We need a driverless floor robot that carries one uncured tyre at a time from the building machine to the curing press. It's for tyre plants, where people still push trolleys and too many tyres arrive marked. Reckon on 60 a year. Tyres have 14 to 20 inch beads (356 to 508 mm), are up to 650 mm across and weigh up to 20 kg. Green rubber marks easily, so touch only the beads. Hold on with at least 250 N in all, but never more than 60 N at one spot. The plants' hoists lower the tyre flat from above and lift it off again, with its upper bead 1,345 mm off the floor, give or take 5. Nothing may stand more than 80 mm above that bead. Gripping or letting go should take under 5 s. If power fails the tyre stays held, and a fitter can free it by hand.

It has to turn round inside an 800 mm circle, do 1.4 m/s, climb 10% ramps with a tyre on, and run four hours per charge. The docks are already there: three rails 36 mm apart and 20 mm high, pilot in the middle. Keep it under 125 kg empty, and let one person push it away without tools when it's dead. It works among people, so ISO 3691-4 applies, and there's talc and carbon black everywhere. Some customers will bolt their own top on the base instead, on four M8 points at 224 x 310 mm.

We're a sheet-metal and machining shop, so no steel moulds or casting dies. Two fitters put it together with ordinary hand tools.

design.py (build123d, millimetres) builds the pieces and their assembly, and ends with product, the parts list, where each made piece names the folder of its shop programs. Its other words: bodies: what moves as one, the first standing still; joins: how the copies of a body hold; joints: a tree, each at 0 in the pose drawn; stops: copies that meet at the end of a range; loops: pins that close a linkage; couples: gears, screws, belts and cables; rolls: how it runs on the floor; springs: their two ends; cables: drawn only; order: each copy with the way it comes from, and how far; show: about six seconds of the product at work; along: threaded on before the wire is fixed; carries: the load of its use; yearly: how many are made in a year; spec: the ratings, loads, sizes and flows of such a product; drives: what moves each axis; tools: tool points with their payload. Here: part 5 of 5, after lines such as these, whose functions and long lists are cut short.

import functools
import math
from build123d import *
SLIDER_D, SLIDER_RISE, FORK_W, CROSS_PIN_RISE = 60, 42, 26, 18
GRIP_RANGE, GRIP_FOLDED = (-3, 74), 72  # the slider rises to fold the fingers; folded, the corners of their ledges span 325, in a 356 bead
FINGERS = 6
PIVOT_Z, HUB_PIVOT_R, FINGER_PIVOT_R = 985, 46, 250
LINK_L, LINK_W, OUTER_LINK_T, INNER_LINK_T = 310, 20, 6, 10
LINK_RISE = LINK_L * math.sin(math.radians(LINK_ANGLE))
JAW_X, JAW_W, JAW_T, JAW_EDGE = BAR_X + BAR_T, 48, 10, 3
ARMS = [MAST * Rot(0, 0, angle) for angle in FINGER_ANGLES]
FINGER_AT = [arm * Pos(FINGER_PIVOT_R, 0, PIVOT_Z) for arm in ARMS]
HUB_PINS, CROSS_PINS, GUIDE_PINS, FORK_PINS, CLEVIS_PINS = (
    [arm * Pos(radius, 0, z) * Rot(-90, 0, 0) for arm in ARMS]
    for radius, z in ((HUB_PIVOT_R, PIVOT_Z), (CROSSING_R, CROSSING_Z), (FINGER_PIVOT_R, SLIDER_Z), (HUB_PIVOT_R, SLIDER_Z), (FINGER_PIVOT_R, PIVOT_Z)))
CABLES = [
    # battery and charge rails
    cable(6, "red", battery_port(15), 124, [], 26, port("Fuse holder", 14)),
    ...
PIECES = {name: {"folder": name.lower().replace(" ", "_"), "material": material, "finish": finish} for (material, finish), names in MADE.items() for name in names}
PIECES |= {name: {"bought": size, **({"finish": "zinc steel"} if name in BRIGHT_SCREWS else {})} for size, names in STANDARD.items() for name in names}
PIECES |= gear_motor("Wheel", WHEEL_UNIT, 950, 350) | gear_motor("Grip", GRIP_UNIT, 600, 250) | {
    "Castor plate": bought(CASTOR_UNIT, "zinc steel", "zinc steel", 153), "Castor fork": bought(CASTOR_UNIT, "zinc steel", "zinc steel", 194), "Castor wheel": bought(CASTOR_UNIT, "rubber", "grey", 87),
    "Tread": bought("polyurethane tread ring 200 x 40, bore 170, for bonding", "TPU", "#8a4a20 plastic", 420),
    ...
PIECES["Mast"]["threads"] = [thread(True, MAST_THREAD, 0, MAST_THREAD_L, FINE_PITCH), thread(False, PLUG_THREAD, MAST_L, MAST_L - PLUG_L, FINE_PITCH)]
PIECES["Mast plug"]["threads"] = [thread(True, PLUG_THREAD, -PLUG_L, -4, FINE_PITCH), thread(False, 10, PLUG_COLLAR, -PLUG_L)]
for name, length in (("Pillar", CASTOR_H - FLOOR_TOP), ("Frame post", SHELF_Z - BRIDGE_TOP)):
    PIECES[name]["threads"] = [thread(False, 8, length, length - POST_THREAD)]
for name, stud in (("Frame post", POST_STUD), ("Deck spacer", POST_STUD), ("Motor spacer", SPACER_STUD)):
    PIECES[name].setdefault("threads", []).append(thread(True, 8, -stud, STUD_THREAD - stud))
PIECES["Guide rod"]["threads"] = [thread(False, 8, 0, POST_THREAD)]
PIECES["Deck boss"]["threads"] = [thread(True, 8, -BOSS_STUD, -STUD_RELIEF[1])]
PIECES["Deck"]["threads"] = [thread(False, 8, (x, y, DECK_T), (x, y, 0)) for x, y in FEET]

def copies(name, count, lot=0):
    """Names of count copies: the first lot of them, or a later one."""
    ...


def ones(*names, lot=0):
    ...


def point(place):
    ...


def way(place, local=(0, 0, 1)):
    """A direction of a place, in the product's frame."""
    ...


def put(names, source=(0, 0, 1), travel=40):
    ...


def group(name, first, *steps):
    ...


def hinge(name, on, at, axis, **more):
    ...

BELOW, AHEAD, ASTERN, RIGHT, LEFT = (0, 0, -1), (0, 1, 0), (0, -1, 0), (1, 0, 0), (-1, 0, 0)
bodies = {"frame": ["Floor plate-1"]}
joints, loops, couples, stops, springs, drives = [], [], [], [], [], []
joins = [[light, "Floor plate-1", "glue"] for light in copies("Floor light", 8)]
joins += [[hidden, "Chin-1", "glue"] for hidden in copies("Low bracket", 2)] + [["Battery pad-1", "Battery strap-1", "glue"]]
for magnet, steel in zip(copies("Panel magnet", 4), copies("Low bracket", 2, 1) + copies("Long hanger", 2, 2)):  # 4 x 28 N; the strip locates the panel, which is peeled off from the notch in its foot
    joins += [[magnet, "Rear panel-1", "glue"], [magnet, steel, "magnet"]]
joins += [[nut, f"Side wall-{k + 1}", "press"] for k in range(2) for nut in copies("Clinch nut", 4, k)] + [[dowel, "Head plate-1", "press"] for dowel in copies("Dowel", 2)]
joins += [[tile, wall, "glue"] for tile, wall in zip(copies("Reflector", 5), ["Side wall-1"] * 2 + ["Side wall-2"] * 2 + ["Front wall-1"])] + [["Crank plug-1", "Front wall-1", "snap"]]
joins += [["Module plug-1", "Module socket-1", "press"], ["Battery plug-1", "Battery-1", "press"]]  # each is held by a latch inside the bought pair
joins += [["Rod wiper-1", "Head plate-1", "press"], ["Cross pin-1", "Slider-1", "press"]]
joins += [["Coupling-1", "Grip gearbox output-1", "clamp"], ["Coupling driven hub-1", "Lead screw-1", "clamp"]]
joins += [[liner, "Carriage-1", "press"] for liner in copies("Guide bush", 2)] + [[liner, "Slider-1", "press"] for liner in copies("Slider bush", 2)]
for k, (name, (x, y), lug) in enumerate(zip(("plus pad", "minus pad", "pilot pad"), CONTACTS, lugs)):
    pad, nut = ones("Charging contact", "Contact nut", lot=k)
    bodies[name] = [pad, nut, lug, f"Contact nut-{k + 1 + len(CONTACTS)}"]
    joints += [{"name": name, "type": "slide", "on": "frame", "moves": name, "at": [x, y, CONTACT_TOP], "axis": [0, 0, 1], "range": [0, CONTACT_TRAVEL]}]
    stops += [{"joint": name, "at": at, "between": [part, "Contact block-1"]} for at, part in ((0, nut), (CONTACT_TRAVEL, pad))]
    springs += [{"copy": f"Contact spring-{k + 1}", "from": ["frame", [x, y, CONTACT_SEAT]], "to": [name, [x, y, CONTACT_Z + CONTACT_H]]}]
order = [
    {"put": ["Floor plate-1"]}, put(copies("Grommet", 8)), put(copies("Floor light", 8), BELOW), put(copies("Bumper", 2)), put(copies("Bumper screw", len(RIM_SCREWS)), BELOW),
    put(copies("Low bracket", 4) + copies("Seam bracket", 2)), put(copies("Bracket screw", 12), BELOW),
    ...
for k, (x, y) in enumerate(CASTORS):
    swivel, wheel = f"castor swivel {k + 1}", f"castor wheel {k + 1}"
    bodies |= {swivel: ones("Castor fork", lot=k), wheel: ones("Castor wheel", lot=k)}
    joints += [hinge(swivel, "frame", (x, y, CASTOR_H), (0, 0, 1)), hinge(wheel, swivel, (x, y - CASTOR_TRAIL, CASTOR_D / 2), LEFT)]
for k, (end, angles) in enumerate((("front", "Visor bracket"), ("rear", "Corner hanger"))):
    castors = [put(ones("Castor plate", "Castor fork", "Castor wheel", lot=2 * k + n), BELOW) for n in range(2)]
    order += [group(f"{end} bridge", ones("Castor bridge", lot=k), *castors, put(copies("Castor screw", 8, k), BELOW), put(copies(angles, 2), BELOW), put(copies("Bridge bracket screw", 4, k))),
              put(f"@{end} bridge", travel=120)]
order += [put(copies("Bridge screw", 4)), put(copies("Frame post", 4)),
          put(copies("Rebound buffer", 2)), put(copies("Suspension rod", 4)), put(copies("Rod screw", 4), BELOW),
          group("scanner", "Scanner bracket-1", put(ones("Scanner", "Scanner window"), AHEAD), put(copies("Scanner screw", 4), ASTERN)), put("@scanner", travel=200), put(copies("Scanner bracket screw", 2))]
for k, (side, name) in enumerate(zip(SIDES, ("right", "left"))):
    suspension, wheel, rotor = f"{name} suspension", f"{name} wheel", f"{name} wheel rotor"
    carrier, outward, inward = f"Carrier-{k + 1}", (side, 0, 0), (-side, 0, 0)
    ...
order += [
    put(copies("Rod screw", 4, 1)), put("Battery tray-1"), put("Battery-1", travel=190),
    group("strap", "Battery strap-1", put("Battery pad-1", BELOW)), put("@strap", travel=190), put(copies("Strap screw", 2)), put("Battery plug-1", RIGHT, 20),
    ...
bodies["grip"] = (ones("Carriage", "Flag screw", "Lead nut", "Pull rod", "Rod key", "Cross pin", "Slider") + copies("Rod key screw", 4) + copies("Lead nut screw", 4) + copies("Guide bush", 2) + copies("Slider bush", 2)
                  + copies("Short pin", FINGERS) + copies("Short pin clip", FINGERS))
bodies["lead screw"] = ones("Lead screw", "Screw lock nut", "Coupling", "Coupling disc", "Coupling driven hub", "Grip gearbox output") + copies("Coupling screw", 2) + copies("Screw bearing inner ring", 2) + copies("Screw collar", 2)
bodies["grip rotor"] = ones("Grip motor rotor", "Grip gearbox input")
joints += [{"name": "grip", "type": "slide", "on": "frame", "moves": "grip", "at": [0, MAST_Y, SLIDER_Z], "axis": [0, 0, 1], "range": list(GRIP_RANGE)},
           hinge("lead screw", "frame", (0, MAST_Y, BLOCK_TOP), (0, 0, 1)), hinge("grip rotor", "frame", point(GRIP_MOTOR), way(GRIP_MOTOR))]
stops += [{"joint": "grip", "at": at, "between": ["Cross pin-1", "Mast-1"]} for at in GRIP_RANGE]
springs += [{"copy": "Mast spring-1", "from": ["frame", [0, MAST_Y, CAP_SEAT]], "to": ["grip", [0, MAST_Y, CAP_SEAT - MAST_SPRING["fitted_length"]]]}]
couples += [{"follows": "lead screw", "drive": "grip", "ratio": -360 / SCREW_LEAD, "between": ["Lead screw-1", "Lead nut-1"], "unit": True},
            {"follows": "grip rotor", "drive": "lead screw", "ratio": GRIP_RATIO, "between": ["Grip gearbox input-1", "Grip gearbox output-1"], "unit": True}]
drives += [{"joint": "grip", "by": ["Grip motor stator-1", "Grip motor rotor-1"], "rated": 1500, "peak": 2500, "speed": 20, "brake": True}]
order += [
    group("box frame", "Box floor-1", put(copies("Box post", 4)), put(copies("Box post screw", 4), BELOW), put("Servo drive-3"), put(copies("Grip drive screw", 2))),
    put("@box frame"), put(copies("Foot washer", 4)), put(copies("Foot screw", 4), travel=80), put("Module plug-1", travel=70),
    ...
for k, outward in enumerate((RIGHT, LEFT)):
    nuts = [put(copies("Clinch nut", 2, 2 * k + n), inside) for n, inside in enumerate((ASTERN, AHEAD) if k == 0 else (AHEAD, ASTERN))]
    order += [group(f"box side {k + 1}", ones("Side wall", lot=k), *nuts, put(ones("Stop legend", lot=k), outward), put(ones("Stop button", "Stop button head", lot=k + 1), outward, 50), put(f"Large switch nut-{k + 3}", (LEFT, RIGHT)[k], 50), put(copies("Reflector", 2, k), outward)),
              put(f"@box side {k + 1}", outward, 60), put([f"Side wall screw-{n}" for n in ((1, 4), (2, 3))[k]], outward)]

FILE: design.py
order += [
    put("@hood", travel=470),
    put("Front wall-1", AHEAD), put(copies("End wall screw", 4), AHEAD), put(["Reflector-5", "Crank plug-1"], AHEAD), put("End wall-1", ASTERN), put(copies("End wall screw", 4, 1), ASTERN),
    group("lower plate", "Lower plate-1", put(copies("Edge screw", 2), RIGHT), put(copies("Edge screw", 2, 1), LEFT)),
    put("@lower plate", travel=430), put(copies("Clamp washer", 4)), put(copies("Plate screw", 4)),
    group("keyed mast", "Mast-1", put("Mast key-1", RIGHT, 10), put("Mast plug-1")),
    group("mast", "Fixed hub-1", *[put(f"Hub pin-{k + 1}", way(at), 45) for k, at in enumerate(HUB_PINS)], put("@keyed mast", travel=130), put("Mast nut-1", BELOW), put("Mast flange-1", BELOW), put(copies("Hub screw", FINGERS), BELOW)),
    group("slider", "Slider-1", put("Slider bush-1", BELOW), put("Slider bush-2")),
]
chuck = [put("@mast"), put(copies("Flange screw", 12)), put("@slider", travel=190)]  # it is built on the bench, on its upper plate

# Scissors: the outer links swing on the fixed hub, the inner link hangs from the slider, and the finger stays upright between them.
for k, arm in enumerate(ARMS):
    pair, single, finger = f"outer links {k + 1}", f"inner link {k + 1}", f"finger {k + 1}"
    outward, across, back = way(arm, (1, 0, 0)), way(arm, (0, 1, 0)), way(arm, (0, -1, 0))
    links, link_bushes, inner_bushes, spacers = (copies(name, 2, k) for name in ("Outer link", "Outer link bush", "Inner link bush", "Link spacer"))
    near, far = k + 1, k + 1 + FINGERS  # pins nearer the mast, and at the finger
    bodies[pair] = links + link_bushes + [f"Long pin{clip}-{n}" for clip in ("", " clip") for n in (near, far)]
    bodies[single] = ones("Inner link", lot=k) + inner_bushes + spacers
    bodies[finger] = ones("Finger bar", "Finger guide", "Clevis", "Jaw", lot=k) + copies("Finger screw", 4, k) + copies("Jaw screw", 4, k) + copies("Jaw top screw", 2, k) + [f"Short pin-{far}", f"Short pin clip-{far}"]
    joins += [[liner, bar, "press"] for liner, bar in zip(link_bushes + inner_bushes + spacers, links + 4 * ones("Inner link", lot=k))]
    joints += [hinge(pair, "frame", point(HUB_PINS[k]), across), hinge(single, pair, point(CROSS_PINS[k]), across), hinge(finger, single, point(CLEVIS_PINS[k]), across)]
    loops += [{"between": [single, "grip"], "at": point(FORK_PINS[k]), "axis": across}, {"between": [finger, pair], "at": point(GUIDE_PINS[k]), "axis": across, "type": "slot", "along": [0, 0, 1]}]
    order += [
        group(single, ones("Inner link", lot=k), put(inner_bushes, across, 15), put(spacers[0], across, 10), put(spacers[1], back, 10)),
        *[group(bar.lower(), bar, put(liner, aside, 10)) for bar, liner, aside in zip(links, link_bushes, (across, back))],
        group(finger, ones("Finger bar", lot=k), put(ones("Finger guide", "Clevis", lot=k), way(arm, (-1, 0, 0))), put(copies("Finger screw", 4, k), outward), put(ones("Jaw", lot=k), outward),
              put(copies("Jaw screw", 4, k), outward), put(copies("Jaw top screw", 2, k), way(arm, (-1, 0, 0)))),
    ]
    chuck += [
        put(f"@{single}", outward), put(f"Short pin-{near}", back, FORK_W + 5), put(f"Short pin clip-{near}", travel=15),
        *[{"put": [f"@{bar.lower()}"], "path": [[(OUTER_LINK_T + 2.5) * v for v in aside], [100 * v for v in outward]]} for bar, aside in zip(links, (across, back))],
        put(copies("Hub pin clip", 2, k), travel=15), put(f"Long pin-{near}", back), put(f"Long pin clip-{near}", travel=15),
        put(f"@{finger}", outward), put([f"Long pin-{far}", f"Short pin-{far}"], back), put([f"Long pin clip-{far}", f"Short pin clip-{far}"], travel=15),
    ]
order += [group("chuck", "Upper plate-1", *chuck), put("@chuck", travel=420), put(copies("Clamp washer", 4, 1)), put(copies("Plate screw", 4, 1)),
          put("Cross pin-1", RIGHT, 70), put("Mast spring-1", travel=130), put("Cap-1", travel=50), put("Cap screw-1")]

TYRE_KG, BEAD_D, JAW_TIP = 20, 356, JAW_X + 14  # the heaviest uncured tyre; the smallest bead, 14 inch; the face of a jaw that bears in it
BEAD_GRIP = round(math.sqrt(LINK_L**2 - (BEAD_D / 2 - JAW_TIP - HUB_PIVOT_R) ** 2) - LINK_RISE)
product = {
    "name": "Tyre-carrying mobile robot with a six-finger expanding gripper",
    "yearly": 60,
    "pieces": PIECES,
    "bodies": bodies,
    "joins": joins,
    "joints": joints,
    "stops": stops,
    "loops": loops,
    "couples": couples,
    "springs": springs,
    "drives": drives,
    "tools": [{"on": jaw, "at": point(at * Pos(JAW_X + 25, 0, 359)), "payload_kg": round(TYRE_KG / FINGERS, 2)} for jaw, at in zip(copies("Jaw", FINGERS), FINGER_AT)],
    "rolls": {"along": [0, 1, 0], "wheels": [["right wheel", "Tread-1"], ["left wheel", "Tread-2"]] + [[f"castor wheel {k}", f"Castor wheel-{k}"] for k in range(1, 5)]},
    "cables": CABLES,
    "order": order,
    "carries": [{"on": copies("Jaw", FINGERS), "newtons": 10 * TYRE_KG}],
    "show": [{"move": {"grip": GRIP_FOLDED}, "seconds": 1.8}, {"move": {"grip": BEAD_GRIP}, "seconds": 0.8}, {"light": True, "seconds": 0.3}, {"move": {"roll": 500}, "seconds": 1.3},
             {"move": {"grip": GRIP_FOLDED}, "seconds": 0.6}, {"move": {"roll": 0, "grip": 0}, "seconds": 1.8}],
    "spec": {"grams": 100000, "size": [None, None, 1400], "volts": 25.6, "watts": 600,
             "work": [{"drive": "grip", "by": "motor", "out": "grip", "travel": GRIP_RANGE[1] - GRIP_RANGE[0], "newtons": 1000, "rated": 1500}]},
}
